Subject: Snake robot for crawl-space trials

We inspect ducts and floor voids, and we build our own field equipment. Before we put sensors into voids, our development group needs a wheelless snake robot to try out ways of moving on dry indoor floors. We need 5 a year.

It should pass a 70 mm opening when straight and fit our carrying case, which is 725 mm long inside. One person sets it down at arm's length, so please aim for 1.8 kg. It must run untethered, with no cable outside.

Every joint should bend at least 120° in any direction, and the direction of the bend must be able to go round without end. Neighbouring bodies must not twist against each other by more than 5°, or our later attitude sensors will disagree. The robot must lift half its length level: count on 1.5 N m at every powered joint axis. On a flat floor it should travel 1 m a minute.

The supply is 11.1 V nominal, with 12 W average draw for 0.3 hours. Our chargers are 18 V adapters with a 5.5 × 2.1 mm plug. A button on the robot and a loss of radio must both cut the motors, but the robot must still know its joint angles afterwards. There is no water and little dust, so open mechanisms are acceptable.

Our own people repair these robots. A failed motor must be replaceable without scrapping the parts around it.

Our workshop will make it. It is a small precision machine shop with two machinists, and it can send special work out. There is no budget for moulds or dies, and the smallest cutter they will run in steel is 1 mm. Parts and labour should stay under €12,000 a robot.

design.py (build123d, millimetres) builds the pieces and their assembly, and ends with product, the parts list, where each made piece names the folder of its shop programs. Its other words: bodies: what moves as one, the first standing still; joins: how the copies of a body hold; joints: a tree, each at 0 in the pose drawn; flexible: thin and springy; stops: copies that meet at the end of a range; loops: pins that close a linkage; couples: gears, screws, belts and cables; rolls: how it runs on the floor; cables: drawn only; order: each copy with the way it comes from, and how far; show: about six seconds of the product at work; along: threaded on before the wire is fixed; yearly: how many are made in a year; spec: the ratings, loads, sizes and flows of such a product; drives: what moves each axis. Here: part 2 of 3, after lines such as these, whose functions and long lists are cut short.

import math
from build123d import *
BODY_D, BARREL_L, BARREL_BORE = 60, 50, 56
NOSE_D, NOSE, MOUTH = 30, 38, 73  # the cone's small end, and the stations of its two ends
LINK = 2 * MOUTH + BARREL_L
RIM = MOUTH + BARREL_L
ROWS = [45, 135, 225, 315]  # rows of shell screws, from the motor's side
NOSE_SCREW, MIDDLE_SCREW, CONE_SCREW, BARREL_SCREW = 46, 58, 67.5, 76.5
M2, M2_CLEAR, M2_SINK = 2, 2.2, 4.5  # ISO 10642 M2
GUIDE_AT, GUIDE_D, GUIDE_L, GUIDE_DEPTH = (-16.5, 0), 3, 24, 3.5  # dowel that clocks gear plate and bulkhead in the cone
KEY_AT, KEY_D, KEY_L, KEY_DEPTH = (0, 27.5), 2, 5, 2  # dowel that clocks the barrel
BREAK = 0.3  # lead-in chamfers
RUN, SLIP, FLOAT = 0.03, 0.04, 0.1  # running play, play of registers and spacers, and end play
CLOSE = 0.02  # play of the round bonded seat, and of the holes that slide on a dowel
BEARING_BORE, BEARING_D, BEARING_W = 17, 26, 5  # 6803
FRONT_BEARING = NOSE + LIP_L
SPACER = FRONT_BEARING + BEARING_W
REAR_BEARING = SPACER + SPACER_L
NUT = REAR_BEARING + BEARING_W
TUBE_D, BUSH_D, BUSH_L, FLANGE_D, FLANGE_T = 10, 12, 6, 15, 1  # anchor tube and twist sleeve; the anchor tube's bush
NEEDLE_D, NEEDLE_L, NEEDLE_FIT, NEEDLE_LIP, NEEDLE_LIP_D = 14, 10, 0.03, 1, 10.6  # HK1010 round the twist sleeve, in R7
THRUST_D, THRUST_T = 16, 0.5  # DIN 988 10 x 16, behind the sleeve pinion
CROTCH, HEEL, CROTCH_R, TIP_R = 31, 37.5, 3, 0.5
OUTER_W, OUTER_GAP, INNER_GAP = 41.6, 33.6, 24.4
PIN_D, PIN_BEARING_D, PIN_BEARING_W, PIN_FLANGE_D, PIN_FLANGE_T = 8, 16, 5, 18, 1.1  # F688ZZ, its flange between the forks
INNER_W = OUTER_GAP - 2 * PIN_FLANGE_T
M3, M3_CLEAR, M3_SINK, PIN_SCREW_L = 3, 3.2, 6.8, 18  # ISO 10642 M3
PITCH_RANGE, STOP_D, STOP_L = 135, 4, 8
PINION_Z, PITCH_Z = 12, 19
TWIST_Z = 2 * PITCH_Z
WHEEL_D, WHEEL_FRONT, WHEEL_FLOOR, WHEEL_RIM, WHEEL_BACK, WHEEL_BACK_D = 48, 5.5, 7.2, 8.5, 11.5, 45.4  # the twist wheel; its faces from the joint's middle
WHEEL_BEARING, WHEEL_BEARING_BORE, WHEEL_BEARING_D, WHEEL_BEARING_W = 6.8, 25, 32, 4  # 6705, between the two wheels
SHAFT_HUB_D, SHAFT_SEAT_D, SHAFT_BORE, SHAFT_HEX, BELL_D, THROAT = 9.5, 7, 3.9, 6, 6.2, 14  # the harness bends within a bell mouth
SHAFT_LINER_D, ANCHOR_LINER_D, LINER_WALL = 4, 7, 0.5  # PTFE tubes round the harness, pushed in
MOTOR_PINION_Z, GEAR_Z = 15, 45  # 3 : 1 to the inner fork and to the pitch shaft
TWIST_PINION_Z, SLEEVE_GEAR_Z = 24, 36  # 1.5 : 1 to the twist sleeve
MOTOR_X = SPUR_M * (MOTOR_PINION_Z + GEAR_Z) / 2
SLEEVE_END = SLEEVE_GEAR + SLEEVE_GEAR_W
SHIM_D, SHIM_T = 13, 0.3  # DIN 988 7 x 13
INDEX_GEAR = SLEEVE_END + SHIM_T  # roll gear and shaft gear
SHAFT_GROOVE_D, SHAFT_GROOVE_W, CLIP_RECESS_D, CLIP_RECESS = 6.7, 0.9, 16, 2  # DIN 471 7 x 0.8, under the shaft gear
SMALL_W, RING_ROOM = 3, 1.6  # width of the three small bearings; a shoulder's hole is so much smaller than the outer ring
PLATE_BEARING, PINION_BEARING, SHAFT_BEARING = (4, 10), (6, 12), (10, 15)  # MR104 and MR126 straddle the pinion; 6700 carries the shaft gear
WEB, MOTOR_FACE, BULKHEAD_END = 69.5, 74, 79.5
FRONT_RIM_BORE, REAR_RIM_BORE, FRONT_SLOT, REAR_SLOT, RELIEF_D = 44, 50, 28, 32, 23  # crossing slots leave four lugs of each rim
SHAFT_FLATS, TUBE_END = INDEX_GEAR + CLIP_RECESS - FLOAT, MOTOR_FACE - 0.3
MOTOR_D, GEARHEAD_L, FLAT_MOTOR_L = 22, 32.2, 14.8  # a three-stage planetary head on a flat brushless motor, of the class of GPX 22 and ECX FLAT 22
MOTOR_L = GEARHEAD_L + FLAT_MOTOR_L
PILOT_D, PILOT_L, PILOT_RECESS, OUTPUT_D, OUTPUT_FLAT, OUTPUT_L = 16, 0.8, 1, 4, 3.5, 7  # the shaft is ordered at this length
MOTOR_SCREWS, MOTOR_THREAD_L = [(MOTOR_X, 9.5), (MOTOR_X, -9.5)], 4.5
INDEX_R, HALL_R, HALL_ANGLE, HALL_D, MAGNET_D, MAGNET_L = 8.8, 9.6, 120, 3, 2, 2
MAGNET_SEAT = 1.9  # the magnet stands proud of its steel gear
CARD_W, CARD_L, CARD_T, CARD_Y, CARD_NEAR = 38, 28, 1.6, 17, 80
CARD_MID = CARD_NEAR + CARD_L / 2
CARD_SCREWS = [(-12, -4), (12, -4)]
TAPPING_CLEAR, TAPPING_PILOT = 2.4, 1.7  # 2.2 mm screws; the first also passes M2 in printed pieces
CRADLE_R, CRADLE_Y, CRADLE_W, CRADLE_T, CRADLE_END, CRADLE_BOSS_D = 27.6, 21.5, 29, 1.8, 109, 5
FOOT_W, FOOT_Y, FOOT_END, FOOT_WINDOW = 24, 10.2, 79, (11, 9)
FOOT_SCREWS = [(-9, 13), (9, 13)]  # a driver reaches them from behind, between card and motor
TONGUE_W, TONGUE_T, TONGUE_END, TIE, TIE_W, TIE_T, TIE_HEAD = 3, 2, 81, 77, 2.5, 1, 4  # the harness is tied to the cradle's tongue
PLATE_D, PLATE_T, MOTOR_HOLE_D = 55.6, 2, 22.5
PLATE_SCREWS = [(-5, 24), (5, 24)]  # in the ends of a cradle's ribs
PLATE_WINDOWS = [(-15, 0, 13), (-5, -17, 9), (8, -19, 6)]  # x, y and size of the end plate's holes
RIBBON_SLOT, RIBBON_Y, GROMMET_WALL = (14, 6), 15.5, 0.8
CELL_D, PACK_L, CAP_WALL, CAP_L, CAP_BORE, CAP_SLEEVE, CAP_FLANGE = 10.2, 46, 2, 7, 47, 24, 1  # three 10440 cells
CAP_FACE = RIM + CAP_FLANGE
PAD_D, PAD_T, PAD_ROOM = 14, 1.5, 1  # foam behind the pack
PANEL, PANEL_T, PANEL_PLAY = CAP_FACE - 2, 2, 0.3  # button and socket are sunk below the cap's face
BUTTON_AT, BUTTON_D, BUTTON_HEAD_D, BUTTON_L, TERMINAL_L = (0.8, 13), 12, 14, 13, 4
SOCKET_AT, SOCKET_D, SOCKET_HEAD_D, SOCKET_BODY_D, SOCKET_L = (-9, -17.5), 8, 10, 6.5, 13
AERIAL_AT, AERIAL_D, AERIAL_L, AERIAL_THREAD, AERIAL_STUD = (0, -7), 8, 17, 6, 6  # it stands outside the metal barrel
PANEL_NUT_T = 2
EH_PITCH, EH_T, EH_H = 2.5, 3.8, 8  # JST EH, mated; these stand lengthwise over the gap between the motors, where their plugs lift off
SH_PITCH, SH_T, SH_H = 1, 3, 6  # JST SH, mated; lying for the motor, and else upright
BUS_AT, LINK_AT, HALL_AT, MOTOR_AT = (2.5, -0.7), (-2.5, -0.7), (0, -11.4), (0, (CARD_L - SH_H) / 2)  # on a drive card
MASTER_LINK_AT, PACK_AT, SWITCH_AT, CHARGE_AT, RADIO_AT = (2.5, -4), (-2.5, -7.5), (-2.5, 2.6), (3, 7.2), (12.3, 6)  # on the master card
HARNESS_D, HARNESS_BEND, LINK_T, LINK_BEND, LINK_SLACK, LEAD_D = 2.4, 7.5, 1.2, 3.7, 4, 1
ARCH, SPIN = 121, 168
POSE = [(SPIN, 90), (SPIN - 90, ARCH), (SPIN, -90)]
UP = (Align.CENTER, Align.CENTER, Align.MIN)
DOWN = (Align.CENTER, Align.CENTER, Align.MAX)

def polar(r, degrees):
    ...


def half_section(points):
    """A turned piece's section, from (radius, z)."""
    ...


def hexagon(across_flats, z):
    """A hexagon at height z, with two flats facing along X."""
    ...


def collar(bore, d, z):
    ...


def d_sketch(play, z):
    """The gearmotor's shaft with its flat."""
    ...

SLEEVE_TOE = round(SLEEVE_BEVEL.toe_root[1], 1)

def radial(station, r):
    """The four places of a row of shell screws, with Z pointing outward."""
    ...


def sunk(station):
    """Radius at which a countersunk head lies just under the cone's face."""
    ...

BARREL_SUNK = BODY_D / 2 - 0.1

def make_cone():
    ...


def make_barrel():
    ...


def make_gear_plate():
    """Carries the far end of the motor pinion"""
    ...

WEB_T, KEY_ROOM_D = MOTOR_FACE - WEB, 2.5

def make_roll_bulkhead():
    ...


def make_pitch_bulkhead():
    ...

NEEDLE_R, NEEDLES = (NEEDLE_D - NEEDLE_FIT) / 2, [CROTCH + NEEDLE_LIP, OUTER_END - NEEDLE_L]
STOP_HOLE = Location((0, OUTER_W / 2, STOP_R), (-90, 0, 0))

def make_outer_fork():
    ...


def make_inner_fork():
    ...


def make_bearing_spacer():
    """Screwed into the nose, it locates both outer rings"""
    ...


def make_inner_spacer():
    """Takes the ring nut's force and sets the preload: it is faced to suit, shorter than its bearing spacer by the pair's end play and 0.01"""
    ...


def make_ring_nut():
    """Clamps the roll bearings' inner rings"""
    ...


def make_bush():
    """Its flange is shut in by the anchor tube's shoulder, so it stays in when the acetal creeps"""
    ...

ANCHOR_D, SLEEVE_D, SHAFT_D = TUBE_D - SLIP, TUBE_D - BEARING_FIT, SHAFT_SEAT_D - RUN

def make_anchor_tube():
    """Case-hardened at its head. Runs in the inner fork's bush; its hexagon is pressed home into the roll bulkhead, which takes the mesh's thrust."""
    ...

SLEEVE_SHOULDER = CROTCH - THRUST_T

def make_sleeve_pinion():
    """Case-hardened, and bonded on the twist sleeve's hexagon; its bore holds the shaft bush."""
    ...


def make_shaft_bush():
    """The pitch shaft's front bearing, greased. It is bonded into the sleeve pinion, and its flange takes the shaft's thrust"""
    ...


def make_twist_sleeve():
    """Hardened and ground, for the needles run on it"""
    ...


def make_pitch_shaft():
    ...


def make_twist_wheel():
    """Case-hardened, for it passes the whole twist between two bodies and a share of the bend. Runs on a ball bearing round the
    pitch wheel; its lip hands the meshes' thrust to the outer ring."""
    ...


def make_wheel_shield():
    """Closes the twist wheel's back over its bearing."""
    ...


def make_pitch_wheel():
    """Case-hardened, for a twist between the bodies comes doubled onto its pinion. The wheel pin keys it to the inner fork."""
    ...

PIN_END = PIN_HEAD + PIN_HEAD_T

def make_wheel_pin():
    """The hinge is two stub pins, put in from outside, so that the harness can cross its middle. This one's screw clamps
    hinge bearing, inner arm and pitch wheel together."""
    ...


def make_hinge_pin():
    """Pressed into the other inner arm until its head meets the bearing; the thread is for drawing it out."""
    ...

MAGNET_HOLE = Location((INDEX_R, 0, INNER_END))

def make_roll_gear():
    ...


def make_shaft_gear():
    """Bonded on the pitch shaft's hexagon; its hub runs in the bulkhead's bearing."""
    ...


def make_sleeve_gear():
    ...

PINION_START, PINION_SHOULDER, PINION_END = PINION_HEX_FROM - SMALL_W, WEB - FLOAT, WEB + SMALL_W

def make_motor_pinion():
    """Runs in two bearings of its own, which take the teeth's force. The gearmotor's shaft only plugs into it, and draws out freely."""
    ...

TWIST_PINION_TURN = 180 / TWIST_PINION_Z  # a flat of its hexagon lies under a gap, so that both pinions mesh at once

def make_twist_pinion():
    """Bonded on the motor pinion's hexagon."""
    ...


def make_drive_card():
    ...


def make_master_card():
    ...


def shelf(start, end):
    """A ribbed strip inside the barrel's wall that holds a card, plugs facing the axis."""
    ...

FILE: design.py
def make_card_cradle():
    """Stands on the bulkhead and holds a card beside the motors; the harness is tied to its tongue."""
    on_axis = (Align.CENTER, Align.MIN)
    with BuildPart() as cradle:
        add(shelf(MOTOR_FACE, CRADLE_END))
        with BuildSketch(Plane.XY.offset(MOTOR_FACE)):
            with Locations((0, FOOT_Y)):
                Rectangle(FOOT_W, CRADLE_Y - FOOT_Y, align=on_axis)
            with Locations((0, CRADLE_Y)):
                Rectangle(*FOOT_WINDOW, align=(Align.CENTER, Align.MAX), mode=Mode.SUBTRACT)
            with PolarLocations(MOTOR_X, 2):
                Circle(RELIEF_D / 2, mode=Mode.SUBTRACT)
        extrude(amount=FOOT_END - MOTOR_FACE)
        for reach, end in ((FOOT_Y, TIE - 0.3), (HARNESS_D / 2 + TONGUE_T, TONGUE_END)):
            with BuildSketch(Plane.XY.offset(MOTOR_FACE)), Locations((0, HARNESS_D / 2)):
                Rectangle(TONGUE_W, reach - HARNESS_D / 2, align=on_axis)
            extrude(amount=end - MOTOR_FACE)
        with Locations(*((x, y, FOOT_END) for x, y in FOOT_SCREWS)):
            Hole(TAPPING_CLEAR / 2, FOOT_END - MOTOR_FACE)
        with Locations(*((x, y, CRADLE_END) for x, y in PLATE_SCREWS)):
            Hole(TAPPING_PILOT / 2, 6)
    return cradle.part


def end_plate_outline():
    with BuildSketch() as outline:
        Circle(PLATE_D / 2)
        with Locations((MOTOR_X, 0)):
            Circle(MOTOR_HOLE_D / 2, mode=Mode.SUBTRACT)
        with Locations((0, RIBBON_Y)):
            SlotOverall(*RIBBON_SLOT, mode=Mode.SUBTRACT)
        with Locations(*PLATE_SCREWS):
            Circle(TAPPING_CLEAR / 2, mode=Mode.SUBTRACT)
        for x, y, d in PLATE_WINDOWS:
            with Locations((x, y)):
                Circle(d / 2, mode=Mode.SUBTRACT)
    return outline.sketch


def make_end_plate():
    """Lies deep in the open barrel of the last body, on its cradle and round its motor."""
    with BuildPart() as plate:
        extrude(end_plate_outline(), PLATE_T)
    return plate.part


def pack_outline(room, z):
    """Three cells in one sleeve, in the place of a second motor."""
    with BuildSketch(Plane.XY.offset(z)) as outline:
        with Locations((-MOTOR_X, 0)):
            RegularPolygon(CELL_D / math.sqrt(3), 3, rotation=180)
        offset(amount=CELL_D / 2 + room)
    return outline.sketch


def make_tail_cap():
    """Closes the first body, and carries battery, master card, stop button, charge socket and aerial, all wired on the bench"""
    with BuildPart() as cap:
        revolve(half_section([(0, CAP_FACE), (BODY_D / 2 - BREAK, CAP_FACE), (BODY_D / 2 - BREAK, RIM), (PLATE_D / 2, RIM), (PLATE_D / 2, RIM - CAP_L + 0.5),
                              (PLATE_D / 2 - 0.5, RIM - CAP_L), (0, RIM - CAP_L)]), Axis.Z)
        with BuildSketch(Plane.XY.offset(RIM - CAP_L)):
            Circle(CAP_BORE / 2)
            with Locations((MOTOR_X, 0)):
                Circle(RELIEF_D / 2)
        extrude(amount=CAP_FACE - CAP_WALL - RIM + CAP_L, mode=Mode.SUBTRACT)
        with Locations((*KEY_AT, RIM)):  # enters the barrel's notch
            Cylinder(KEY_D / 2 - 0.2, KEY_L - KEY_DEPTH, align=DOWN)
        add(shelf(CARD_NEAR, RIM))
        extrude(pack_outline(1.5, RIM - CAP_SLEEVE), CAP_SLEEVE)
        extrude(pack_outline(0.2, MOTOR_FACE), PACK_L + PAD_ROOM, mode=Mode.SUBTRACT)
        for place, d, head_d in ((BUTTON_AT, BUTTON_D, BUTTON_HEAD_D), (SOCKET_AT, SOCKET_D, SOCKET_HEAD_D)):
            with Locations((*place, CAP_FACE)):
                Cylinder(head_d / 2 + CAP_WALL, CAP_FACE - PANEL + PANEL_T, align=DOWN)
                CounterBoreHole((d + PANEL_PLAY) / 2, head_d / 2 + PANEL_PLAY, CAP_FACE - PANEL, CAP_FACE - PANEL + PANEL_T)
            with Locations((*place, PANEL - PANEL_T)):  # room for the nut's corners
                Cylinder((d + 2) / math.sqrt(3) + PANEL_PLAY, CAP_L, align=DOWN, mode=Mode.SUBTRACT)
        with Locations((MOTOR_X, 0, MOTOR_FACE)):
            Cylinder(RELIEF_D / 2, MOTOR_L + PANEL_PLAY, align=UP, mode=Mode.SUBTRACT)
        with Locations((*AERIAL_AT, CAP_FACE)):
            Hole((AERIAL_THREAD + PANEL_PLAY) / 2, CAP_WALL)
        with Locations(*radial(LINK - BARREL_SCREW, PLATE_D / 2)):
            Hole(0.8 * M2 / 2, 5)
    return cap.part


# ---- Bought parts
def ring(bore, d, width):
    with BuildPart() as part:
        Cylinder(d / 2, width, align=UP)
        Hole(bore / 2)
    return part.part


def make_roll_bearing_outer():
    with BuildPart() as part:
        revolve(half_section([(10, 0.3), (11.55, 0.3), (11.55, 0), (BEARING_D / 2, 0), (BEARING_D / 2, BEARING_W), (11.55, BEARING_W),
                              (11.55, BEARING_W - 0.3), (10, BEARING_W - 0.3)]), Axis.Z)
        chamfer(part.edges().filter_by(GeomType.CIRCLE).group_by(SortBy.RADIUS)[-1], BREAK)
    return part.part


def make_roll_bearing_inner():
    with BuildPart() as part:
        add(ring(BEARING_BORE, 19.9, BEARING_W))
        chamfer(part.edges().filter_by(GeomType.CIRCLE).group_by(SortBy.RADIUS)[0], BREAK)
    return part.part


def race(bore, d):
    """A small ball bearing's inner ring's outer radius, its outer ring's inner one, and the radius of its balls."""
    depth = (d - bore) / 2
    return bore / 2 + 0.27 * depth, d / 2 - 0.27 * depth, 0.3 * depth


def bearing_outer(bore, d, width, flange=None):
    """Outer ring, cage or shields, and the row of balls; flange: (diameter, thickness)."""
    (inside, outside, ball), low = race(bore, d), 0.2
    with BuildPart() as part:
        extrude(collar(2 * outside, d, 0), width)
        chamfer(part.edges().filter_by(GeomType.CIRCLE).group_by(SortBy.RADIUS)[-1], low)
        extrude(collar(2 * inside + 0.1, 2 * outside, low), width - 2 * low)
        with Locations((0, 0, width / 2)):
            Torus((bore + d) / 4, ball)
        if flange:
            extrude(collar(2 * outside, flange[0], 0), flange[1])
    return part.part


def bearing_inner(bore, d, width):
    inside, _, ball = race(bore, d)
    with BuildPart() as part:
        extrude(collar(bore, 2 * inside, 0), width)
        chamfer(part.edges().filter_by(GeomType.CIRCLE).group_by(SortBy.RADIUS)[0], 0.2)
        with Locations((0, 0, width / 2)):
            Torus((bore + d) / 4, ball + 0.02, mode=Mode.SUBTRACT)
    return part.part


def make_needle_bearing():
    with BuildPart() as part:
        add(ring(NEEDLE_LIP_D, NEEDLE_D, NEEDLE_L))
        chamfer(part.edges().filter_by(GeomType.CIRCLE).group_by(SortBy.RADIUS)[-1], BREAK)
        extrude(collar(SLEEVE_D + RUN, NEEDLE_LIP_D, 1), NEEDLE_L - 2)
    return part.part


def circlip(groove_d, thickness, back, lug):
    """DIN 471, as seated."""
    with BuildPart() as clip:
        with BuildSketch():
            with Locations((-back / 4, 0)):
                Circle(groove_d / 2 + 0.75 * back)
            with Locations((groove_d / 2 - 0.5, 0)):
                RectangleRounded(lug + 0.5, 2 * lug - 1, 0.8, align=(Align.MIN, Align.CENTER))
            Circle(groove_d / 2, mode=Mode.SUBTRACT)
            Rectangle(groove_d + lug, 0.6, align=(Align.MIN, Align.CENTER), mode=Mode.SUBTRACT)
            with Locations((groove_d / 2 + lug / 2, 0)), GridLocations(0, lug - 0.2, 1, 2):
                Circle(0.5, mode=Mode.SUBTRACT)
        extrude(amount=thickness)
    return clip.part


def make_gearmotor():
    with BuildPart() as motor:
        Cylinder(MOTOR_D / 2, GEARHEAD_L, align=UP)
        Cylinder(MOTOR_D / 2 - 0.1, MOTOR_L, align=UP)
        Cylinder((PILOT_D - SLIP) / 2, PILOT_L, align=DOWN)
        chamfer(motor.edges().sort_by(Axis.Z)[0], BREAK)
        with Locations(Location((0, 0, 0), (180, 0, 0))):
            Hole((OUTPUT_D + CLOSE) / 2, 8)
            with Locations(*((0, y) for _, y in MOTOR_SCREWS)):
                Hole(M2 / 2, MOTOR_THREAD_L)
    return motor.part


def make_gearmotor_shaft():
    with BuildPart() as shaft:
        extrude(d_sketch(-CLOSE, -OUTPUT_L), OUTPUT_L - PILOT_L)
        chamfer(shaft.edges().group_by(Axis.Z)[0], BREAK)
        with Locations((0, 0, -PILOT_L)):
            Cylinder((OUTPUT_D - CLOSE) / 2, 8 + PILOT_L, align=UP)
    return shaft.part


def make_battery():
    with BuildPart() as pack:
        extrude(pack_outline(0, 0), PACK_L)
    return pack.part


def make_grommet():
    length, width = RIBBON_SLOT
    with BuildPart() as grommet:
        for grow, start, thickness in ((1, -GROMMET_WALL, GROMMET_WALL), (0, 0, PLATE_T), (1, PLATE_T, GROMMET_WALL)):
            with BuildSketch(Plane.XY.offset(start)):
                SlotOverall(length + 2 * grow * GROMMET_WALL, width + 2 * grow * GROMMET_WALL)
                SlotOverall(length - 2 * GROMMET_WALL, width - 2 * GROMMET_WALL, mode=Mode.SUBTRACT)
            extrude(amount=thickness)
    return grommet.part


def liner(d, start):
    return ring(d - 2 * LINER_WALL, d, TUBE_END - start)


def make_stop_button():
    with BuildPart() as button:
        Cylinder(BUTTON_D / 2, BUTTON_L, align=DOWN)
        Cylinder(BUTTON_HEAD_D / 2, 1.2, align=UP)
        Cylinder(4.5, 1.8, align=UP)
        with Locations((0, 0, -BUTTON_L)), GridLocations(4, 0, 2, 1):
            Box(2, 0.6, TERMINAL_L, align=DOWN)
    return button.part


def make_charge_socket():
    with BuildPart() as socket:
        Cylinder(SOCKET_HEAD_D / 2, 2, align=UP)
        Cylinder(SOCKET_D / 2, 8, align=DOWN)
        Cylinder(SOCKET_BODY_D / 2, SOCKET_L, align=DOWN)
        with BuildSketch(Plane.XY.offset(2)):  # for the 5.5 x 2.1 plug
            Circle(2.85)
            Circle(1, mode=Mode.SUBTRACT)
        extrude(amount=-10, mode=Mode.SUBTRACT)
    return socket.part


def make_aerial():
    with BuildPart() as aerial:
        Cylinder(AERIAL_D / 2, AERIAL_L, align=UP)
        fillet(aerial.edges().sort_by(Axis.Z)[-1], 2)
        Cylinder(AERIAL_THREAD / 2, AERIAL_STUD, align=DOWN)
    return aerial.part


def make_cable_tie():
    """Drawn tight round tongue and harness."""
    with BuildPart() as tie:
        with BuildSketch():
            with Locations((0, TONGUE_T / 2)):
                RectangleRounded(TONGUE_W + 2 * TIE_T, HARNESS_D + TONGUE_T + 2 * TIE_T, TIE_T)
            with Locations((0, -HARNESS_D / 2)):
                Rectangle(TIE_HEAD, TIE_HEAD, align=(Align.CENTER, Align.MAX))
                Rectangle(TONGUE_W, HARNESS_D + TONGUE_T, align=(Align.CENTER, Align.MIN), mode=Mode.SUBTRACT)
        extrude(amount=TIE_W)
    return tie.part


def dowel(d, length):
    """ISO 2338"""
    with BuildPart() as pin:
        Cylinder(d / 2, length, align=UP)
        chamfer(pin.edges().filter_by(GeomType.CIRCLE), 0.1 * d)
    return pin.part


def panel_nut(d):
    with BuildPart() as nut:
        extrude(hexagon(d + 2, 0), PANEL_NUT_T)
        Hole(d / 2)
    return nut.part


def eh_connector(ways):
    with BuildPart() as plug:
        Box(EH_PITCH * (ways + 1), EH_T, 6, align=UP)
        Box(EH_PITCH * (ways + 0.8), EH_T - 0.6, EH_H, align=UP)
    return plug.part


def sh_connector(ways, depth, height):
    with BuildPart() as plug:
        Box(SH_PITCH * (ways + 2), depth, height, align=UP)
    return plug.part


def cylinder(d, length):
    with BuildPart() as part:
        Cylinder(d / 2, length, align=UP)
    return part.part


def countersunk(d, length):
    """ISO 10642"""
    with BuildPart() as screw:
        revolve(half_section([(0, 0), (1.12 * d, 0), (d / 2, -0.62 * d), (d / 2, 0.1 * d - length), (0.4 * d, -length), (0, -length)]), Axis.Z)
        extrude(hexagon(0.63 * d, 0), -0.44 * d, mode=Mode.SUBTRACT)
    return screw.part


def socket_screw(d, length, head_d, head_h, key):
    with BuildPart() as screw:
        revolve(half_section([(0, 0), (d / 2, 0), (d / 2, 0.12 * d - length), (0.38 * d, -length), (0, -length)]), Axis.Z)
        Cylinder(head_d / 2, head_h, align=UP)
        extrude(hexagon(key, head_h), -0.6 * d, mode=Mode.SUBTRACT)
    return screw.part


def domed(d, length, head_d, head_h, tip, key):
    """A tapping screw with a pan head."""
    with BuildPart() as screw:
        with BuildSketch(Plane.XZ):
            with BuildLine():
                Polyline((0.2 * head_d, head_h), (0, head_h), (0, -length), (tip[0], -length), (d / 2, tip[1] - length), (d / 2, 0), (head_d / 2, 0), (head_d / 2, 0.2 * head_h))
                RadiusArc((head_d / 2, 0.2 * head_h), (0.2 * head_d, head_h), -0.55 * head_d)
            make_face()
        revolve(axis=Axis.Z)
        extrude(hexagon(key, head_h), -0.6 * head_h, mode=Mode.SUBTRACT)
    return screw.part


# ---- The chain. Frames stand at a hinge, with Y along its pin; a half's Z points into its body, its X to its motor.
PITCH_RATIO, TWIST_RATIO = PITCH_Z / PINION_Z, TWIST_Z / PINION_Z
GEAR_RATIO, SLEEVE_RATIO = GEAR_Z / MOTOR_PINION_Z, SLEEVE_GEAR_Z / TWIST_PINION_Z
ABOUT, WHEEL_SIDE, PIN_SIDE = Rot(0, 180, 0), Rot(90, 0, 0), Rot(-90, 0, 0)


def at(station, turn=0, x=0, y=0):
    return Location((x, y, station), (0, 0, turn))


INNERS, OUTERS, ROLL_HALVES, PITCH_HALVES = [], [], [], []
ahead = Location(Plane((0, 0, BODY_D / 2), x_dir=(0, 0, 1), z_dir=(0, -1, 0))) * at(0, ARCH / 2 - 90 - SPIN)
for roll, pitch in POSE:
    ROLL_HALVES.append(ahead * ABOUT)
    INNERS.append(ahead * at(0, roll) * ABOUT)
    OUTERS.append(ahead * at(0, roll) * Rot(0, pitch, 0))
    PITCH_HALVES.append(OUTERS[-1] * at(0, -roll))
    ahead = PITCH_HALVES[-1] * at(LINK)
HALVES, FORKS = ROLL_HALVES + PITCH_HALVES, INNERS + OUTERS
TAIL_HALF, HEAD_HALF = ROLL_HALVES[0], PITCH_HALVES[-1]
CRADLES = [half * at(0, 180) for half in ROLL_HALVES] + PITCH_HALVES
CARDS = [frame * Location((0, CARD_Y + CARD_T, CARD_MID), (90, 0, 0)) for frame in CRADLES + [TAIL_HALF]]
SHAFT_TURNS = [roll - PITCH_RATIO * pitch for roll, pitch in POSE]
SHAFTS = [half * at(0, turn) for half, turn in zip(PITCH_HALVES, SHAFT_TURNS)]
SLEEVES = [half * at(0, turn * GEAR_RATIO / SLEEVE_RATIO) for half, turn in zip(PITCH_HALVES, SHAFT_TURNS)]
OUTPUTS = [half * at(0, -GEAR_RATIO * turn, MOTOR_X) for half, turn in zip(HALVES, [-roll for roll, _ in POSE] + SHAFT_TURNS)]
TWIST_WHEELS = [inner * Rot(0, roll / TWIST_RATIO, 0) * WHEEL_SIDE for inner, (roll, _) in zip(INNERS, POSE)]

if __name__ == "__main__":
    cone, barrel, gear_plate, spacer, inner_spacer = make_cone(), make_barrel(), make_gear_plate(), make_bearing_spacer(), make_inner_spacer()
    roll_bulkhead, pitch_bulkhead, inner_fork, outer_fork = make_roll_bulkhead(), make_pitch_bulkhead(), make_inner_fork(), make_outer_fork()
    anchor_tube, twist_sleeve, sleeve_pinion, pitch_shaft = make_anchor_tube(), make_twist_sleeve(), make_sleeve_pinion(), make_pitch_shaft()
    twist_wheel, wheel_shield, pitch_wheel, wheel_pin, hinge_pin = make_twist_wheel(), make_wheel_shield(), make_pitch_wheel(), make_wheel_pin(), make_hinge_pin()
    roll_gear, shaft_gear, sleeve_gear, ring_nut, bush = make_roll_gear(), make_shaft_gear(), make_sleeve_gear(), make_ring_nut(), make_bush()
    motor_pinion, twist_pinion, gearmotor, gearmotor_shaft = make_motor_pinion(), make_twist_pinion(), make_gearmotor(), make_gearmotor_shaft()
    shaft_bush, cradle, drive_card, cable_tie = make_shaft_bush(), make_card_cradle(), make_drive_card(), make_cable_tie()
    roll_outer, roll_inner, needle_bearing = make_roll_bearing_outer(), make_roll_bearing_inner(), make_needle_bearing()
    pin_outer, pin_inner = bearing_outer(PIN_D, PIN_BEARING_D, PIN_BEARING_W, (PIN_FLANGE_D, PIN_FLANGE_T)), bearing_inner(PIN_D, PIN_BEARING_D, PIN_BEARING_W)
    wheel_outer, wheel_inner = (part(WHEEL_BEARING_BORE, WHEEL_BEARING_D, WHEEL_BEARING_W) for part in (bearing_outer, bearing_inner))
    plate_outer, plate_inner = (part(*PLATE_BEARING, SMALL_W) for part in (bearing_outer, bearing_inner))
    pinion_outer, pinion_inner = (part(*PINION_BEARING, SMALL_W) for part in (bearing_outer, bearing_inner))
    shaft_outer, shaft_inner = (part(*SHAFT_BEARING, SMALL_W) for part in (bearing_outer, bearing_inner))
    shim, thrust_shim, shaft_clip = ring(SHAFT_SEAT_D, SHIM_D, SHIM_T), ring(TUBE_D, THRUST_D, THRUST_T), circlip(SHAFT_GROOVE_D, 0.8, 1.4, 2.5)
    shaft_liner, anchor_liner = liner(SHAFT_LINER_D, THROAT), liner(ANCHOR_LINER_D, SLEEVE_TOE)
    guide_pin, key_pin, stop_pin = dowel(GUIDE_D, GUIDE_L), dowel(KEY_D, KEY_L), dowel(STOP_D, STOP_L)
    magnet, hall = cylinder(MAGNET_D, MAGNET_L), cylinder(HALL_D - SLIP, WEB_T + 1)
    bus_plug, motor_plug, hall_plug = eh_connector(5), sh_connector(8, SH_H, SH_T), sh_connector(3, SH_T, SH_H)
    long_screw, shell_screw, cap_screw, pin_screw = countersunk(M2, 8), countersunk(M2, 5), countersunk(M2, 6), countersunk(M3, PIN_SCREW_L)
    cradle_screw, card_screw = socket_screw(M2, 8, 3.8, 2, 1.5), domed(2.2, 6.5, 4.2, 1.8, (0.2, 1.75), 1.3)
    assembly = Compound(children=[
        *[half * cone for half in HALVES],  # Cone
        *[half * at(MOUTH) * barrel for half in [TAIL_HALF] + PITCH_HALVES],  # Barrel
        *[half * roll_bulkhead for half in ROLL_HALVES],  # Roll bulkhead
        *[half * pitch_bulkhead for half in PITCH_HALVES],  # Pitch bulkhead
        *[half * gear_plate for half in HALVES],  # Gear plate
        *[frame * inner_fork for frame in INNERS],  # Inner fork
        *[frame * outer_fork for frame in OUTERS],  # Outer fork
        *[half * at(SPACER) * spacer for half in HALVES],  # Bearing spacer
        *[frame * at(SPACER) * inner_spacer for frame in FORKS],  # Inner spacer
        *[frame * at(NUT) * ring_nut for frame in FORKS],  # Ring nut

        *[frame * at(CROTCH) * bush for frame in INNERS],  # Bush
        *[half * anchor_tube for half in ROLL_HALVES],  # Anchor tube
        *[frame * twist_sleeve for frame in SLEEVES],  # Twist sleeve
        *[frame * sleeve_pinion for frame in SLEEVES],  # Sleeve pinion
        *[frame * shaft_bush for frame in SLEEVES],  # Shaft bush
        *[frame * pitch_shaft for frame in SHAFTS],  # Pitch shaft
        *[frame * twist_wheel for frame in TWIST_WHEELS],  # Twist wheel
        *[frame * at(WHEEL_BACK) * wheel_shield for frame in TWIST_WHEELS],  # Wheel shield
        *[frame * ABOUT * WHEEL_SIDE * pitch_wheel for frame in INNERS],  # Pitch wheel
        *[frame * WHEEL_SIDE * wheel_pin for frame in INNERS],  # Wheel pin
        *[frame * PIN_SIDE * hinge_pin for frame in INNERS],  # Hinge pin
        *[frame * roll_gear for frame in INNERS],  # Roll gear
        *[frame * shaft_gear for frame in SHAFTS],  # Shaft gear
        *[frame * sleeve_gear for frame in SLEEVES],  # Sleeve gear
        *[frame * motor_pinion for frame in OUTPUTS],  # Motor pinion
        *[frame * at(0, TWIST_PINION_TURN) * twist_pinion for frame in OUTPUTS[3:]],  # Twist pinion
        *[frame * cradle for frame in CRADLES],  # Card cradle
        *[frame * drive_card for frame in CARDS[:6]],  # Drive card
        CARDS[6] * make_master_card(),  # Master card-1
        HEAD_HALF * at(CRADLE_END) * make_end_plate(),  # End plate-1
        TAIL_HALF * make_tail_cap(),  # Tail cap-1
        *[half * at(MOTOR_FACE, 0, MOTOR_X) * gearmotor for half in HALVES],  # Gearmotor
        *[frame * at(MOTOR_FACE) * gearmotor_shaft for frame in OUTPUTS],  # Gearmotor shaft
        *[half * at(station) * roll_outer for half in HALVES for station in (FRONT_BEARING, REAR_BEARING)],  # Roll bearing outer ring
        *[frame * at(station) * roll_inner for frame in FORKS for station in (FRONT_BEARING, REAR_BEARING)],  # Roll bearing inner ring
        *[frame * side * at(INNER_W / 2) * pin_outer for frame in OUTERS for side in (WHEEL_SIDE, PIN_SIDE)],  # Pin bearing outer ring
        *[frame * side * at(INNER_W / 2) * pin_inner for frame in INNERS for side in (WHEEL_SIDE, PIN_SIDE)],  # Pin bearing inner ring
        *[frame * at(WHEEL_BEARING) * wheel_outer for frame in TWIST_WHEELS],  # Wheel bearing outer ring
        *[frame * WHEEL_SIDE * at(WHEEL_BEARING) * wheel_inner for frame in INNERS],  # Wheel bearing inner ring
        *[half * at(PINION_START, 0, MOTOR_X) * plate_outer for half in HALVES],  # Plate bearing outer ring
        *[frame * at(PINION_START) * plate_inner for frame in OUTPUTS],  # Plate bearing inner ring
        *[half * at(WEB, 0, MOTOR_X) * pinion_outer for half in HALVES],  # Pinion bearing outer ring
        *[frame * at(WEB) * pinion_inner for frame in OUTPUTS],  # Pinion bearing inner ring
        *[half * at(WEB) * shaft_outer for half in PITCH_HALVES],  # Shaft bearing outer ring
        *[frame * at(WEB) * shaft_inner for frame in SHAFTS],  # Shaft bearing inner ring
        *[frame * at(station) * needle_bearing for frame in OUTERS for station in NEEDLES],  # Needle bearing
        *[frame * at(SLEEVE_SHOULDER) * thrust_shim for frame in SLEEVES],  # Thrust shim
        *[frame * at(SLEEVE_END) * shim for frame in SHAFTS],  # Shim
        *[frame * at(INDEX_GEAR + 0.05) * shaft_clip for frame in SHAFTS],  # Shaft circlip
        *[frame * at(THROAT) * shaft_liner for frame in SHAFTS],  # Shaft liner
        *[half * at(SLEEVE_TOE) * anchor_liner for half in ROLL_HALVES],  # Anchor liner
        *[half * at(NUT - GUIDE_DEPTH, 0, *GUIDE_AT) * guide_pin for half in HALVES],  # Guide pin
        *[half * at(MOUTH - KEY_DEPTH, 0, *KEY_AT) * key_pin for half in HALVES],  # Key pin
        *[frame * STOP_HOLE * at(-STOP_L) * stop_pin for frame in OUTERS],  # Stop pin
        HEAD_HALF * at(CRADLE_END, 0, 0, RIBBON_Y) * make_grommet(),  # Grommet-1
        *[frame * at(TIE) * cable_tie for frame in CRADLES],  # Cable tie
        *[frame * MAGNET_HOLE * at(-MAGNET_SEAT) * magnet for frame in INNERS + SHAFTS],  # Index magnet
        *[frame * at(WEB, 0, *polar(HALL_R, HALL_ANGLE)) * hall for frame in CRADLES],  # Hall switch
        TAIL_HALF * at(MOTOR_FACE) * make_battery(),  # Battery-1
        TAIL_HALF * at(MOTOR_FACE + PACK_L, 0, -MOTOR_X) * cylinder(PAD_D, PAD_T),  # Foam pad-1
        TAIL_HALF * at(PANEL, 0, *BUTTON_AT) * make_stop_button(),  # Stop button-1
        TAIL_HALF * at(PANEL - PANEL_T - PANEL_NUT_T, 0, *BUTTON_AT) * panel_nut(BUTTON_D),  # Button nut-1
        TAIL_HALF * at(PANEL, 0, *SOCKET_AT) * make_charge_socket(),  # Charge socket-1
        TAIL_HALF * at(PANEL - PANEL_T - PANEL_NUT_T, 0, *SOCKET_AT) * panel_nut(SOCKET_D),  # Socket nut-1
        TAIL_HALF * at(CAP_FACE, 0, *AERIAL_AT) * make_aerial(),  # Aerial-1
        TAIL_HALF * at(CAP_FACE - CAP_WALL - PANEL_NUT_T, 0, *AERIAL_AT) * panel_nut(AERIAL_THREAD),  # Aerial nut-1
        *[frame * at(CARD_T, 90, *place) * bus_plug for frame in CARDS[:6] for place in (BUS_AT, LINK_AT)],  # Bus connector
        CARDS[6] * at(CARD_T, 90, *MASTER_LINK_AT) * bus_plug,  # Bus connector-13
        *[frame * at(CARD_T, 0, *MOTOR_AT) * motor_plug for frame in CARDS[:6]],  # Motor connector
        *[frame * at(CARD_T, 0, *HALL_AT) * hall_plug for frame in CARDS[:6]],  # Hall connector
        CARDS[6] * at(CARD_T, 90, *PACK_AT) * eh_connector(3),  # Battery connector-1
        CARDS[6] * at(CARD_T, 90, *SWITCH_AT) * eh_connector(2),  # Button connector-1
        CARDS[6] * at(CARD_T, 0, *CHARGE_AT) * sh_connector(2, SH_T, SH_H),  # Charge connector-1
        *[half * place * long_screw for half in HALVES for place in radial(NOSE_SCREW, sunk(NOSE_SCREW))],  # Nose screw
        *[half * place * shell_screw for half in HALVES for place in radial(CONE_SCREW, sunk(CONE_SCREW))],  # Shell screw
        *[half * place * shell_screw for half in HALVES for place in radial(BARREL_SCREW, BARREL_SUNK)],  # Shell screw
        *[half * place * shell_screw for half in HALVES for place in radial(MIDDLE_SCREW, sunk(MIDDLE_SCREW))],  # Shell screw
        *[TAIL_HALF * place * cap_screw for place in radial(LINK - BARREL_SCREW, BARREL_SUNK)],  # Cap screw
        *[half * at(WEB, 0, x, y) * ABOUT * long_screw for half in HALVES for x, y in MOTOR_SCREWS],  # Motor screw
        *[frame * WHEEL_SIDE * at(PIN_END - 0.04) * pin_screw for frame in INNERS],  # Pin screw
        *[frame * at(FOOT_END, 0, x, y) * cradle_screw for frame in CRADLES for x, y in FOOT_SCREWS],  # Cradle screw
        *[frame * at(CARD_T, 0, x, y) * card_screw for frame in CARDS for x, y in CARD_SCREWS],  # Card screw
        *[HEAD_HALF * at(CRADLE_END + PLATE_T, 0, x, y) * card_screw for x, y in PLATE_SCREWS],  # Card screw
    ])


def point(frame, x=0, y=0, z=0):
    return list((frame * Pos(x, y, z)).position)


def way(frame, x=0, y=0, z=0):
    return list((frame * Pos(x, y, z)).position - frame.position)


def copies(piece, number, each=1):
    """The names of the copies in a row of that many, the first row being 1."""
    return [f"{piece}-{each * (number - 1) + k + 1}" for k in range(each)]


def named(number, *pieces):
    return [f"{piece}-{number}" for piece in pieces]


def rings(number, bearing):
    return named(number, f"{bearing} outer ring", f"{bearing} inner ring")


def shell(h):
    """What stands still in half h: 1 to 3 come before joints 1 to 3, and 4 to 6 after them."""
    own = named(h, "Roll bulkhead", "Anchor tube", "Anchor liner") if h <= 3 else named(h - 3, "Pitch bulkhead", "Shaft bearing outer ring")
    return (own + named(h, "Cone", "Guide pin", "Key pin", "Bearing spacer", "Gear plate", "Plate bearing outer ring", "Pinion bearing outer ring", "Gearmotor",
                        "Card cradle", "Cable tie", "Drive card", "Hall switch", "Motor connector", "Hall connector")
            + [name for piece in ("Roll bearing outer ring", "Motor screw", "Cradle screw", "Card screw", "Bus connector") for name in copies(piece, h, 2)]
            + copies("Nose screw", h, 4) + [name for n in (h, h + 6, h + 12) for name in copies("Shell screw", n, 4)])


def spindle(h):
    return named(h, "Ring nut", "Inner spacer") + copies("Roll bearing inner ring", h, 2)


def output(h):
    return named(h, "Gearmotor shaft", "Motor pinion", "Plate bearing inner ring", "Pinion bearing inner ring")


# No body is fixed. The first inner fork is listed first because the forks keep their attitude while the robot rolls
JOINTS, HALF_NUMBERS = (1, 2, 3), range(1, 7)
MASTER_CONNECTORS = ["Bus connector-13", "Battery connector-1", "Button connector-1", "Charge connector-1"]
MASTER_SCREW_NAMES, PLATE_SCREW_NAMES = copies("Card screw", 7, 2), copies("Card screw", 8, 2)
bodies = {f"inner fork {j}": spindle(j) + copies("Pin bearing inner ring", j, 2) + named(
    j, "Inner fork", "Bush", "Roll gear", "Index magnet", "Pitch wheel", "Wheel bearing inner ring", "Wheel pin", "Hinge pin", "Pin screw") for j in JOINTS}
bodies["body 1"] = (named(1, "Barrel", "Tail cap", "Battery", "Foam pad", "Stop button", "Button nut", "Charge socket", "Socket nut", "Aerial", "Aerial nut", "Master card")
                    + shell(1) + MASTER_CONNECTORS + MASTER_SCREW_NAMES + copies("Cap screw", 1, 4))
bodies["body 2"] = ["Barrel-2"] + shell(4) + shell(2)
bodies["body 3"] = ["Barrel-3"] + shell(5) + shell(3)
bodies["body 4"] = ["Barrel-4", "End plate-1", "Grommet-1"] + shell(6) + PLATE_SCREW_NAMES
for j in JOINTS:
    bodies[f"outer fork {j}"] = named(j, "Outer fork", "Stop pin") + spindle(j + 3) + copies("Pin bearing outer ring", j, 2) + copies("Needle bearing", j, 2)
    bodies[f"twist wheel {j}"] = named(j, "Twist wheel", "Wheel shield", "Wheel bearing outer ring")
    bodies[f"twist sleeve {j}"] = named(j, "Twist sleeve", "Sleeve pinion", "Shaft bush", "Thrust shim", "Sleeve gear")
    bodies[f"pitch shaft {j}"] = named(j, "Pitch shaft", "Shim", "Shaft circlip", "Shaft liner")
    bodies[f"shaft gear {j}"] = named(j, "Shaft gear", "Shaft bearing inner ring") + [f"Index magnet-{j + 3}"]
    bodies[f"roll motor {j}"] = output(j)
    bodies[f"pitch motor {j}"] = output(j + 3) + [f"Twist pinion-{j}"]


def hinge(name, near, far, frame, axis, backward=False, **more):
    """Far turns on near; backward where the tree, which starts at the first inner fork, reaches far first."""
    on, moves, sign = (far, near, -1) if backward else (near, far, 1)
    return {"name": name, "type": "hinge", "on": on, "moves": moves, "at": point(frame), "axis": way(frame, *(sign * v for v in axis)), **more}


def couple(follows, drive, ratio, follower, driver, **more):
    return {"follows": follows, "drive": drive, "ratio": ratio, "between": [follower, driver], **more}


# Gearmotor: 0.8 N m rated in the closed body, 1.3 N m at the driver's current limit, 19 rpm on the pack's 11.1 V.
MOTOR_RATED, MOTOR_PEAK, MOTOR_SPEED = 0.8, 1.3, 114
# What meshes and bearings leave of it. In bending, the sleeve carries twice the power and the pitch shaft brings half of that back.
ROLL_EFFICIENCY, PITCH_EFFICIENCY = 0.8, 0.53


def drive(joint, h, ratio, efficiency, **more):
    return {"joint": joint, "by": named(h, "Gearmotor", "Gearmotor shaft"), "rated": round(MOTOR_RATED * ratio * efficiency, 1),
            "peak": round(MOTOR_PEAK * ratio * efficiency, 1), "speed": round(MOTOR_SPEED / ratio), "brake": False, **more}


joints, couples, loops, stops, drives = [], [], [], [], []
for j, inner, outer, (_, pitch) in zip(JOINTS, INNERS, OUTERS, POSE):
    before, after = f"body {j}", f"body {j + 1}"
    joints += [
        hinge(f"roll {j}", before, f"inner fork {j}", inner * at(SPACER), (0, 0, -1), j == 1),
        hinge(f"pitch {j}", f"inner fork {j}", f"outer fork {j}", inner, (0, 1, 0), range=[-PITCH_RANGE - pitch, PITCH_RANGE - pitch]),
        hinge(f"second roll {j}", f"outer fork {j}", after, outer * at(SPACER), (0, 0, 1)),
        hinge(f"roll motor {j}", before, f"roll motor {j}", OUTPUTS[j - 1] * at(MOTOR_FACE), (0, 0, -1)),
        hinge(f"twist wheel {j}", f"inner fork {j}", f"twist wheel {j}", inner * Pos(0, -WHEEL_BEARING - WHEEL_BEARING_W / 2, 0), (0, 1, 0)),
        hinge(f"pitch shaft {j}", f"outer fork {j}", f"pitch shaft {j}", outer * at(SPACER), (0, 0, 1)),  # it runs in the sleeve pinion's bush
        hinge(f"shaft gear {j}", after, f"shaft gear {j}", outer * at(WEB + 1), (0, 0, 1)),
        hinge(f"pitch motor {j}", after, f"pitch motor {j}", OUTPUTS[j + 2] * at(MOTOR_FACE), (0, 0, 1)),
        hinge(f"twist sleeve {j}", after, f"twist sleeve {j}", outer * at(SPACER), (0, 0, 1))]  # it runs in the outer fork's needles
    couples += [
        couple(f"roll motor {j}", f"roll {j}", -GEAR_RATIO, f"Motor pinion-{j}", f"Roll gear-{j}", planet=j == 1),
        couple(f"twist wheel {j}", f"roll {j}", 1 / TWIST_RATIO, f"Twist wheel-{j}", f"Anchor tube-{j}", planet=True),
        # The sleeve turns the next body through both spur pairs and the pitch shaft, a differential in which the bend cancels
        couple(f"second roll {j}", f"twist wheel {j}", -TWIST_RATIO, f"Sleeve pinion-{j}", f"Twist wheel-{j}", planet=True),
        couple(f"pitch shaft {j}", f"pitch {j}", -PITCH_RATIO, f"Pitch shaft-{j}", f"Pitch wheel-{j}", planet=True),
        couple(f"pitch motor {j}", f"shaft gear {j}", -GEAR_RATIO, f"Motor pinion-{j + 3}", f"Shaft gear-{j}"),
        couple(f"twist sleeve {j}", f"pitch motor {j}", -1 / SLEEVE_RATIO, f"Sleeve gear-{j}", f"Twist pinion-{j}")]
    loops += [{"between": [f"pitch shaft {j}", f"shaft gear {j}"], "at": point(SHAFTS[j - 1], SHAFT_HEX / 2, 0, WEB), "axis": way(outer, z=1)}]
    stops += [{"joint": f"pitch {j}", "at": end - pitch, "between": named(j, "Inner fork", "Stop pin")} for end in (-PITCH_RANGE, PITCH_RANGE)]
    drives += [drive(f"roll {j}", j, GEAR_RATIO, ROLL_EFFICIENCY), drive(f"pitch {j}", j + 3, GEAR_RATIO * PITCH_RATIO, PITCH_EFFICIENCY, **{"with": f"roll {j}"})]

DRIVEN = [entry["joint"] for entry in drives]
for entry in joints:  # no axis has to move first: while one runs, the controller holds the other five
    if entry["name"] in DRIVEN:
        entry["after"] = {name: 0 for name in DRIVEN if name != entry["name"]}

# Glue is retaining compound of medium strength, which takes the play out of the hexagons and can be pressed apart; while it sets, each hub
# is turned against its flats, which centres it. Magnets, Hall switches and wheel shields are set in epoxy. On ring nuts it is thread
# locker, which every screw in metal has too
joins = [[name, "Master card-1", "solder"] for name in MASTER_CONNECTORS] + [["Foam pad-1", "Tail cap-1", "glue"]]
for h in HALF_NUMBERS:
    j = (h - 1) % 3 + 1
    fork_name, plate, gear = named(j, "Inner fork", "Roll bulkhead", "Roll gear") if h <= 3 else named(j, "Outer fork", "Pitch bulkhead", "Shaft gear")
    joins += [[name, f"Cone-{h}", "press"] for name in copies("Roll bearing outer ring", h, 2) + named(h, "Guide pin", "Key pin")]
    joins += [[*named(h, "Plate bearing outer ring", "Gear plate"), "press"], [f"Pinion bearing outer ring-{h}", plate, "press"]]
    joins += [[f"Index magnet-{h}", gear, "glue"], [f"Hall switch-{h}", plate, "glue"], [f"Ring nut-{h}", fork_name, "glue"], [*named(h, "Cable tie", "Card cradle"), "tie"]]
    joins += [[name, f"Drive card-{h}", "solder"] for name in copies("Bus connector", h, 2) + named(h, "Motor connector", "Hall connector")]
for j in JOINTS:
    joins += [[*named(j, *pair), "press"] for pair in (
        ("Bush", "Inner fork"), ("Hinge pin", "Inner fork"), ("Stop pin", "Outer fork"), ("Anchor tube", "Roll bulkhead"),
        ("Wheel bearing outer ring", "Twist wheel"), ("Shaft bearing outer ring", "Pitch bulkhead"))]
    joins += [[*named(j, *pair), "glue"] for pair in (
        ("Wheel pin", "Inner fork"), ("Pitch wheel", "Wheel pin"), ("Wheel bearing inner ring", "Pitch wheel"), ("Wheel shield", "Twist wheel"),
        ("Roll gear", "Inner fork"), ("Sleeve pinion", "Twist sleeve"), ("Shaft bush", "Sleeve pinion"), ("Sleeve gear", "Twist sleeve"))]
    joins += [[f"Twist pinion-{j}", f"Motor pinion-{j + 3}", "glue"], [f"Shaft circlip-{j}", f"Pitch shaft-{j}", "snap"]]
    joins += [[f"Shaft liner-{j}", f"Pitch shaft-{j}", "press"], [f"Anchor liner-{j}", f"Anchor tube-{j}", "press"]]  # both ends are then flared into the chamfers
    joins += [[name, f"Outer fork-{j}", "press"] for piece in ("Pin bearing outer ring", "Needle bearing") for name in copies(piece, j, 2)]


# ---- Order of assembly. Each harness is threaded, tied and its contacts pushed into the plugs before the barrels go on. A link is plugged
# into one card before the barrel, and into the other while that still stands 40 mm short of its place
def put(names, frame=None, travel=0, **toward):
    step = {"put": [names] if isinstance(names, str) else names}
    return {**step, "from": way(frame, **toward), "travel": travel} if frame else step


def row(names, frame):
    return [put(name, frame * at(0, angle), 12, x=1) for name, angle in zip(names, ROWS)]


def built(name, first, *steps):
    """A group that is built aside on its first piece."""
    return {"group": name, "steps": [put(first), *steps]}


def card_steps(n, card_name, connectors, **away):
    frame = CARDS[n - 1]
    return [built(f"board {n}", card_name, put(connectors, frame, 10, z=1)), {"put": [f"@board {n}"], "path": [way(frame, z=3), way(frame, **away)]},
            put(copies("Card screw", n, 2), frame, 12, z=1)]


def half_steps(h):
    """One half of a joint. Every gear goes into the open cone by itself and in sight; the bulkhead follows along the guide pin,
    and meets only round journals and the pinion's socket."""
    j, half, fork_frame = (h - 1) % 3 + 1, HALVES[h - 1], FORKS[h - 1]
    behind = lambda names, travel=45: put(names, half, travel, z=1)
    before = lambda names, travel=25: put(names, half, travel, z=-1)
    if h <= 3:
        fork_steps = [f"Inner fork-{j}", before(f"Bush-{j}", 45)]
        gears = [built(f"index gear {h}", f"Roll gear-{j}", behind(f"Index magnet-{h}", 10)), behind(f"@index gear {h}"), behind(f"Motor pinion-{h}")]
        plate = [f"Roll bulkhead-{j}"]
        last = [built(f"anchor {j}", f"Anchor tube-{j}", behind(f"Anchor liner-{j}", 60)), before(f"@anchor {j}", 90)]
    else:
        fork_steps = [f"Outer fork-{j}", *(behind(name) for name in copies("Needle bearing", j, 2)), put(f"Stop pin-{j}", fork_frame, 12, y=1),
                      *({"put": rings(n, "Pin bearing"), "path": [way(fork_frame, y=-side * (PIN_BEARING_W + 1)), way(fork_frame, z=-20)]}
                        for n, side in ((2 * j - 1, -1), (2 * j, 1)))]
        gears = [built(f"sleeve {j}", f"Twist sleeve-{j}", before(f"Sleeve pinion-{j}"), before(f"Shaft bush-{j}"), behind(f"Thrust shim-{j}")),
                 before(f"@sleeve {j}", 90), behind(f"Sleeve gear-{j}"),
                 built(f"shaft {j}", f"Pitch shaft-{j}", behind(f"Shaft liner-{j}", 70)), before(f"@shaft {j}", 90), behind(f"Shim-{j}"), behind(f"Shaft circlip-{j}"),
                 built(f"pinions {j}", f"Motor pinion-{h}", before(f"Twist pinion-{j}")), behind(f"@pinions {j}"),
                 built(f"index gear {h}", f"Shaft gear-{j}", behind(f"Index magnet-{h}", 10)), behind(f"@index gear {h}")]
        plate, last = [f"Pitch bulkhead-{j}", before(rings(j, "Shaft bearing"))], []
    return [
        put(f"Cone-{h}"), behind(named(h, "Guide pin", "Key pin")), behind(rings(2 * h - 1, "Roll bearing")), behind(f"Bearing spacer-{h}"), behind(f"Inner spacer-{h}"),
        *row(copies("Nose screw", h, 4), half), behind(rings(2 * h, "Roll bearing")), built(f"fork {h}", *fork_steps), before(f"@fork {h}", 40), behind(f"Ring nut-{h}"),
        built(f"plate {h}", f"Gear plate-{h}", behind(rings(h, "Plate bearing"))), behind(f"@plate {h}"), *row(copies("Shell screw", h + 12, 4), half), *gears,
        built(f"drive {h}", *plate, before(rings(h, "Pinion bearing")), behind(f"Hall switch-{h}"), behind(named(h, "Gearmotor", "Gearmotor shaft")), before(copies("Motor screw", h, 2)),
              built(f"card {h}", f"Card cradle-{h}", *card_steps(h, f"Drive card-{h}", copies("Bus connector", h, 2) + named(h, "Motor connector", "Hall connector"), y=30)),
              behind(f"@card {h}", 50), behind(copies("Cradle screw", h, 2), 55)),
        behind(f"@drive {h}", 30), *row(copies("Shell screw", h, 4), half), *last]


def joint_steps(j):
    """The two wheels are one unit on their bearing. Held by its rim, it goes in low, under the pitch pinion, and rises into mesh;
    the inner fork slides in behind it, and both pins go straight in from outside."""
    inner, outer, drop = INNERS[j - 1], OUTERS[j - 1], (INNER_W - INNER_GAP) / 2 - FLOAT
    return half_steps(j + 3) + [
        built(f"wheels {j}", f"Twist wheel-{j}", *(put(names, outer, 15, y=-1) for names in (rings(j, "Wheel bearing"), f"Pitch wheel-{j}", f"Wheel shield-{j}"))),
        {"put": [f"@wheels {j}"], "path": [way(outer, y=-drop), way(outer, z=-50)]},
        {"group": f"roll half {j}", "steps": half_steps(j)}, put(f"@roll half {j}", inner, 60, z=1),
        put(f"Wheel pin-{j}", outer, 20, y=-1), put(f"Pin screw-{j}", outer, 20, y=-1), put(f"Hinge pin-{j}", outer, 20, y=1),
        *({"put": [f"Cable tie-{h}"], "in_place": "tied"} for h in (j, j + 3))]


order = joint_steps(2) + [
    put("Barrel-2", ROLL_HALVES[1], 60, z=1), *row(copies("Shell screw", 8, 4), ROLL_HALVES[1]),
    put("Barrel-3", PITCH_HALVES[1], 60, z=1), *row(copies("Shell screw", 11, 4), PITCH_HALVES[1]),
    {"group": "joint 1", "steps": joint_steps(1) + [
        put("Barrel-1", TAIL_HALF, 60, z=1), *row(copies("Shell screw", 7, 4), TAIL_HALF),
        built("tail", "Tail cap-1", put(named(1, "Stop button", "Charge socket", "Aerial"), TAIL_HALF, 25, z=1),
              put(named(1, "Button nut", "Socket nut", "Aerial nut"), TAIL_HALF, 50, z=-1), *card_steps(7, "Master card-1", MASTER_CONNECTORS, y=-30),
              *(put(name, TAIL_HALF, 50, z=-1) for name in ("Foam pad-1", "Battery-1"))),
        put("@tail", TAIL_HALF, 60, z=1), *row(copies("Cap screw", 1, 4), TAIL_HALF)]},
    put("@joint 1", ROLL_HALVES[1], 60, z=1), *row(copies("Shell screw", 10, 4), PITCH_HALVES[0]),
    {"group": "joint 3", "steps": joint_steps(3) + [
        built("end", "End plate-1", put("Grommet-1", HEAD_HALF, 8, z=1)), put("@end", HEAD_HALF, 25, z=1), put(PLATE_SCREW_NAMES, HEAD_HALF, 25, z=1),
        put("Barrel-4", HEAD_HALF, 60, z=1), *row(copies("Shell screw", 12, 4), HEAD_HALF)]},
    put("@joint 3", PITCH_HALVES[1], 60, z=1), *row(copies("Shell screw", 9, 4), ROLL_HALVES[2])]


# ---- Cables
def via(body, frame, *stops):
    """Points of a cable, each (x, y, z, direction) in the frame."""
    return [[body, point(frame, x, y, z), way(frame, *toward)] for x, y, z, toward in stops]


def reverse(through):
    return [[body, place, [-v for v in toward]] for body, place, toward in through[::-1]]


PLUG_TOP, BUS_STATION, HALL_STATION = CARD_Y - EH_H, CARD_MID + BUS_AT[1], CARD_MID + HALL_AT[1]
PACK_SIDE = CELL_D / math.sqrt(3) / 2 + CELL_D / 2 - MOTOR_X


def bow(bend, r):
    """The angles of three arcs of radius r, out, round and back, that lead from the pitch shaft's throat onto the anchor tube's axis
    and are as long as the straight way. Where they end on that axis comes last."""
    def arcs(out):
        x, z = 2 * r * math.cos(out) - r, THROAT - 2 * r * math.sin(out)
        back = math.acos(min(1, (x * math.cos(bend) + z * math.sin(bend) + r) / (2 * r)))
        return -out, bend + out + back, -back, x * math.sin(bend) - z * math.cos(bend) + 2 * r * math.sin(back)
    return min((arcs(math.radians(k / 2)) for k in range(90)), key=lambda a: abs(r * (a[1] - a[0] - a[2]) - THROAT - a[3]))


def harness(j):
    """Down the anchor tube, across the middle of the hinge and up the pitch shaft. It is cut for the straight joint and tied at both
    cradles, so it doesn't slide: in a bend its guard bows out past the axes of both bores, in the plane between the wheels and the far arm."""
    def leg(body, cradle):
        return via(body, cradle, (BUS_AT[0], PLUG_TOP, BUS_STATION, (0, -1, 0)), (0, 0, BUS_STATION - PLUG_TOP, (0, 0, -1)), (0, 0, TIE, (0, 0, -1)))
    pitch = POSE[j - 1][1]
    r, side = HARNESS_BEND * ARCH / abs(pitch), math.copysign(1, pitch)
    x, z, heading, stops = 0, THROAT, 0, [(0, 0, THROAT, (0, 0, -1))]
    for turn in (angle / 2 for angle in bow(math.radians(abs(pitch)), r)[:3] for _ in range(2)):
        chord, heading = 2 * r * math.sin(abs(turn) / 2), heading + turn
        x, z = x + chord * math.sin(heading - turn / 2), z - chord * math.cos(heading - turn / 2)
        stops.append((side * x, 0, z, (side * math.sin(heading), 0, -math.cos(heading))))
    return (leg(f"body {j}", CRADLES[j - 1]) + via(f"inner fork {j}", INNERS[j - 1], (0, 0, CROTCH, (0, 0, -1)))
            + reverse(leg(f"body {j + 1}", CRADLES[j + 2]) + via(f"outer fork {j}", OUTERS[j - 1], *stops)))


def link(body, frame, station):
    """From a drive card to the plug at that station on the card opposite, folded so that the two can be drawn 45 mm apart."""
    x, r, near = LINK_AT[0], LINK_BEND, CARD_MID + LINK_AT[1]
    y, front, rear = PLUG_TOP - r, near - r - LINK_SLACK, station + r + LINK_SLACK
    return via(body, frame, (x, PLUG_TOP, near, (0, -1, 0)), (x, y, near - r, (0, 0, -1)), (x, y, front, (0, 0, -1)), (x, y - r, front - r, (0, -1, 0)),
               (x, y - 2 * r, front, (0, 0, 1)), (x, 2 * r - y, rear, (0, 0, 1)), (x, r - y, rear + r, (0, -1, 0)), (x, -y, rear, (0, 0, -1)),
               (x, -y, station + r, (0, 0, -1)), (x, -PLUG_TOP, station, (0, -1, 0)))


def motor_lead(body, frame, side):
    station, (x, y) = MOTOR_FACE + MOTOR_L - 3, polar(MOTOR_D / 2 - 0.1, 105)
    return via(body, frame, (side * (MOTOR_X + x), y, station, (side * x, y, 0)), (side * 5.5, RIBBON_Y, station, (-side, 0, 0)),
               (0, RIBBON_Y, station - 5.5, (0, 0, -1)), (0, RIBBON_Y, CARD_NEAR + CARD_L, (0, 0, -1)))


def hall_lead(body, frame):
    x, y = polar(HALL_R, HALL_ANGLE)
    return via(body, frame, (x, y, MOTOR_FACE + 1, (0, 0, 1)), (-3.6, 7, HALL_STATION - 3.8, (0.4, 0, 1)), (-1, CARD_Y - SH_H, HALL_STATION, (0, 1, 0)))


def button_lead(side):
    terminal, plug = PANEL - BUTTON_L - TERMINAL_L + 1, CARD_MID + SWITCH_AT[1] + side * EH_PITCH / 2
    return via("body 1", TAIL_HALF, (BUTTON_AT[0] + side * 2, BUTTON_AT[1] - 0.3, terminal, (0, -1, 0)), (side - 1.5, 5.2 + side * 0.6, terminal - 4.5, (0, 0, -1)),
               (SWITCH_AT[0], 5.2 + side * 0.6, plug + 3.8, (0, 0, -1)), (SWITCH_AT[0], PLUG_TOP, plug, (0, 1, 0)))


def pack_lead(pin):
    """Plus, minus and thermistor, out of the pack's flat side."""
    station = CARD_MID + PACK_AT[1] + pin * EH_PITCH
    return via("body 1", TAIL_HALF, (PACK_SIDE, PLUG_TOP + PACK_SIDE - PACK_AT[0], station, (1, 0, 0)), (PACK_AT[0], PLUG_TOP, station, (0, 1, 0)))


def charge_lead(side):
    """Soldered to the socket, and plugged into the charger on the master card."""
    terminal, plug, (dx, dy) = PANEL - SOCKET_L + 2 + side, CARD_MID + CHARGE_AT[1], polar(SOCKET_BODY_D / 2, 45)
    return via("body 1", TAIL_HALF, (SOCKET_AT[0] + dx, SOCKET_AT[1] + dy, terminal, (dx, dy, 0)), (-1 + side / 2, -4, terminal - 1, (0, 1, -0.4)),
               (1 + side / 2, 4, plug + 1, (0.2, 1, -0.6)), (CHARGE_AT[0] + side * SH_PITCH / 2, CARD_Y - SH_H, plug, (0, 1, 0)))


def aerial_lead():
    stud, (x, z) = CAP_FACE - AERIAL_STUD, RADIO_AT
    return via("body 1", TAIL_HALF, (*AERIAL_AT, stud, (0, 0, -1)), (1.5, -1, stud - 7, (0.2, 1, -0.4)), (6.5, 10.5, stud - 11, (0.6, 1, -0.3)),
               (x + 2, 14, CARD_MID + z + 5, (0.4, 0, -1)), (x + 2, CARD_Y - 2.2, CARD_MID + z, (0, 0.3, -1)))


HALF_BODIES = [f"body {n}" for n in (1, 2, 3, 2, 3, 4)]
LINK_ENDS = [("body 1", CRADLES[0], CARD_MID + MASTER_LINK_AT[1]), *((f"body {n}", CRADLES[n + 1], LINK - CARD_MID - LINK_AT[1]) for n in (2, 3))]
# Rails:
#   pack 11.1 V, 3.5 A: battery lead (plus, minus, thermistor) -> 3 A fuse on the master card
#   bus 11.1 V, 3 A at most: fuse -> stop button -> cut-off transistor -> link -> drive card 1 -> harness and links through all six drive cards
#   logic 11.1 V, 0.2 A: fuse -> latch and 0.5 A fuse -> a core of its own in the same links and harnesses, with the RS-485 pair
#   3.3 V, 25 mA: a regulator on each card, from the logic rail, for controller, transceiver, accelerometer and Hall sensors, and for the radio
#   charge 12.6 V, 0.3 A: an 18 V adapter in the tail's socket -> blocking diode -> LT3652 charger, which watches the thermistor -> fuse -> pack
# Each motor (0.32 A rated, limited to 0.5 A) and its three Hall sensors: eight-way ribbon to the DRV8313 and the counter of its own drive card.
# Each Hall switch: three-way lead to the same card. The aerial: coaxial lead to the radio. There are no brakes: only friction holds a pose.
# The stop button cuts the bus, and so does the transistor on a radio stop, a low or hot pack, or 100 ms without messages. The logic rail
# stays on, so the counters follow the joints through every stop; the master lets it go 10 minutes after the button opens, and the pack's own
# protection ends it on an empty pack. The thermistor is fed by the charger while the adapter is in, and else by the radio for each reading.
# From cold, each roll finds its index, and each pitch runs onto its stop pin at a third of the current and then back to the first index.
# A harness is five loose high-flex cores (two of 0.14 mm2 and 0.8 mm, three of 0.55 mm) in a close-wound stainless spring guard, which spreads
# the bend and keeps them out of the teeth: 12 core diameters at 90 degrees, 9 beyond 120. It bends once a roll, and is a wearing part.
cables = [
    *[{"d": HARNESS_D, "finish": "stainless steel", "through": harness(j)} for j in JOINTS],
    *[{"d": LINK_T, "finish": "grey plastic", "through": link(*ends)} for ends in LINK_ENDS],
    *[{"d": LEAD_D, "finish": "grey plastic", "through": motor_lead(body, frame, side)} for body, frame, side in zip(HALF_BODIES, CRADLES, 3 * [-1] + 3 * [1])],
    *[{"d": LEAD_D, "finish": "black rubber", "through": hall_lead(body, frame)} for body, frame in zip(HALF_BODIES, CRADLES)],
    *[{"d": LEAD_D, "finish": "red plastic", "through": button_lead(side)} for side in (1, -1)],
    *[{"d": LEAD_D, "finish": finish, "through": pack_lead(pin)} for pin, finish in ((-1, "red plastic"), (0, "black plastic"), (1, "white plastic"))],
    *[{"d": 0.8 * LEAD_D, "finish": finish, "through": charge_lead(side)} for side, finish in ((-1, "red plastic"), (1, "black plastic"))],
    {"d": 0.8 * LEAD_D, "finish": "grey plastic", "through": aerial_lead()}]


def made(name, material, finish, **more):
    return {name: {"folder": name.lower().replace(" ", "_"), "material": material, "finish": finish, **more}}


def bought_bearing(name, catalogue, grams):
    return {f"{name} {part} ring": {"bought": catalogue, "finish": "steel", "grams": round(share * grams, 2)} for part, share in (("outer", 0.7), ("inner", 0.3))}


def thread(male, d, pitch, start, end):
    return {"male": male, "d": d, "pitch": pitch, "from": start, "to": end}

def posture(seconds, pitch_1=0, roll_2=0, pitch_2=0, roll_3=0, pitch_3=0):
    return {"move": dict(zip(DRIVEN, (ROLLED, pitch_1, ROLLED + roll_2, pitch_2, ROLLED + roll_3, pitch_3))), "seconds": seconds, "steady": True}


ROLLED = 180
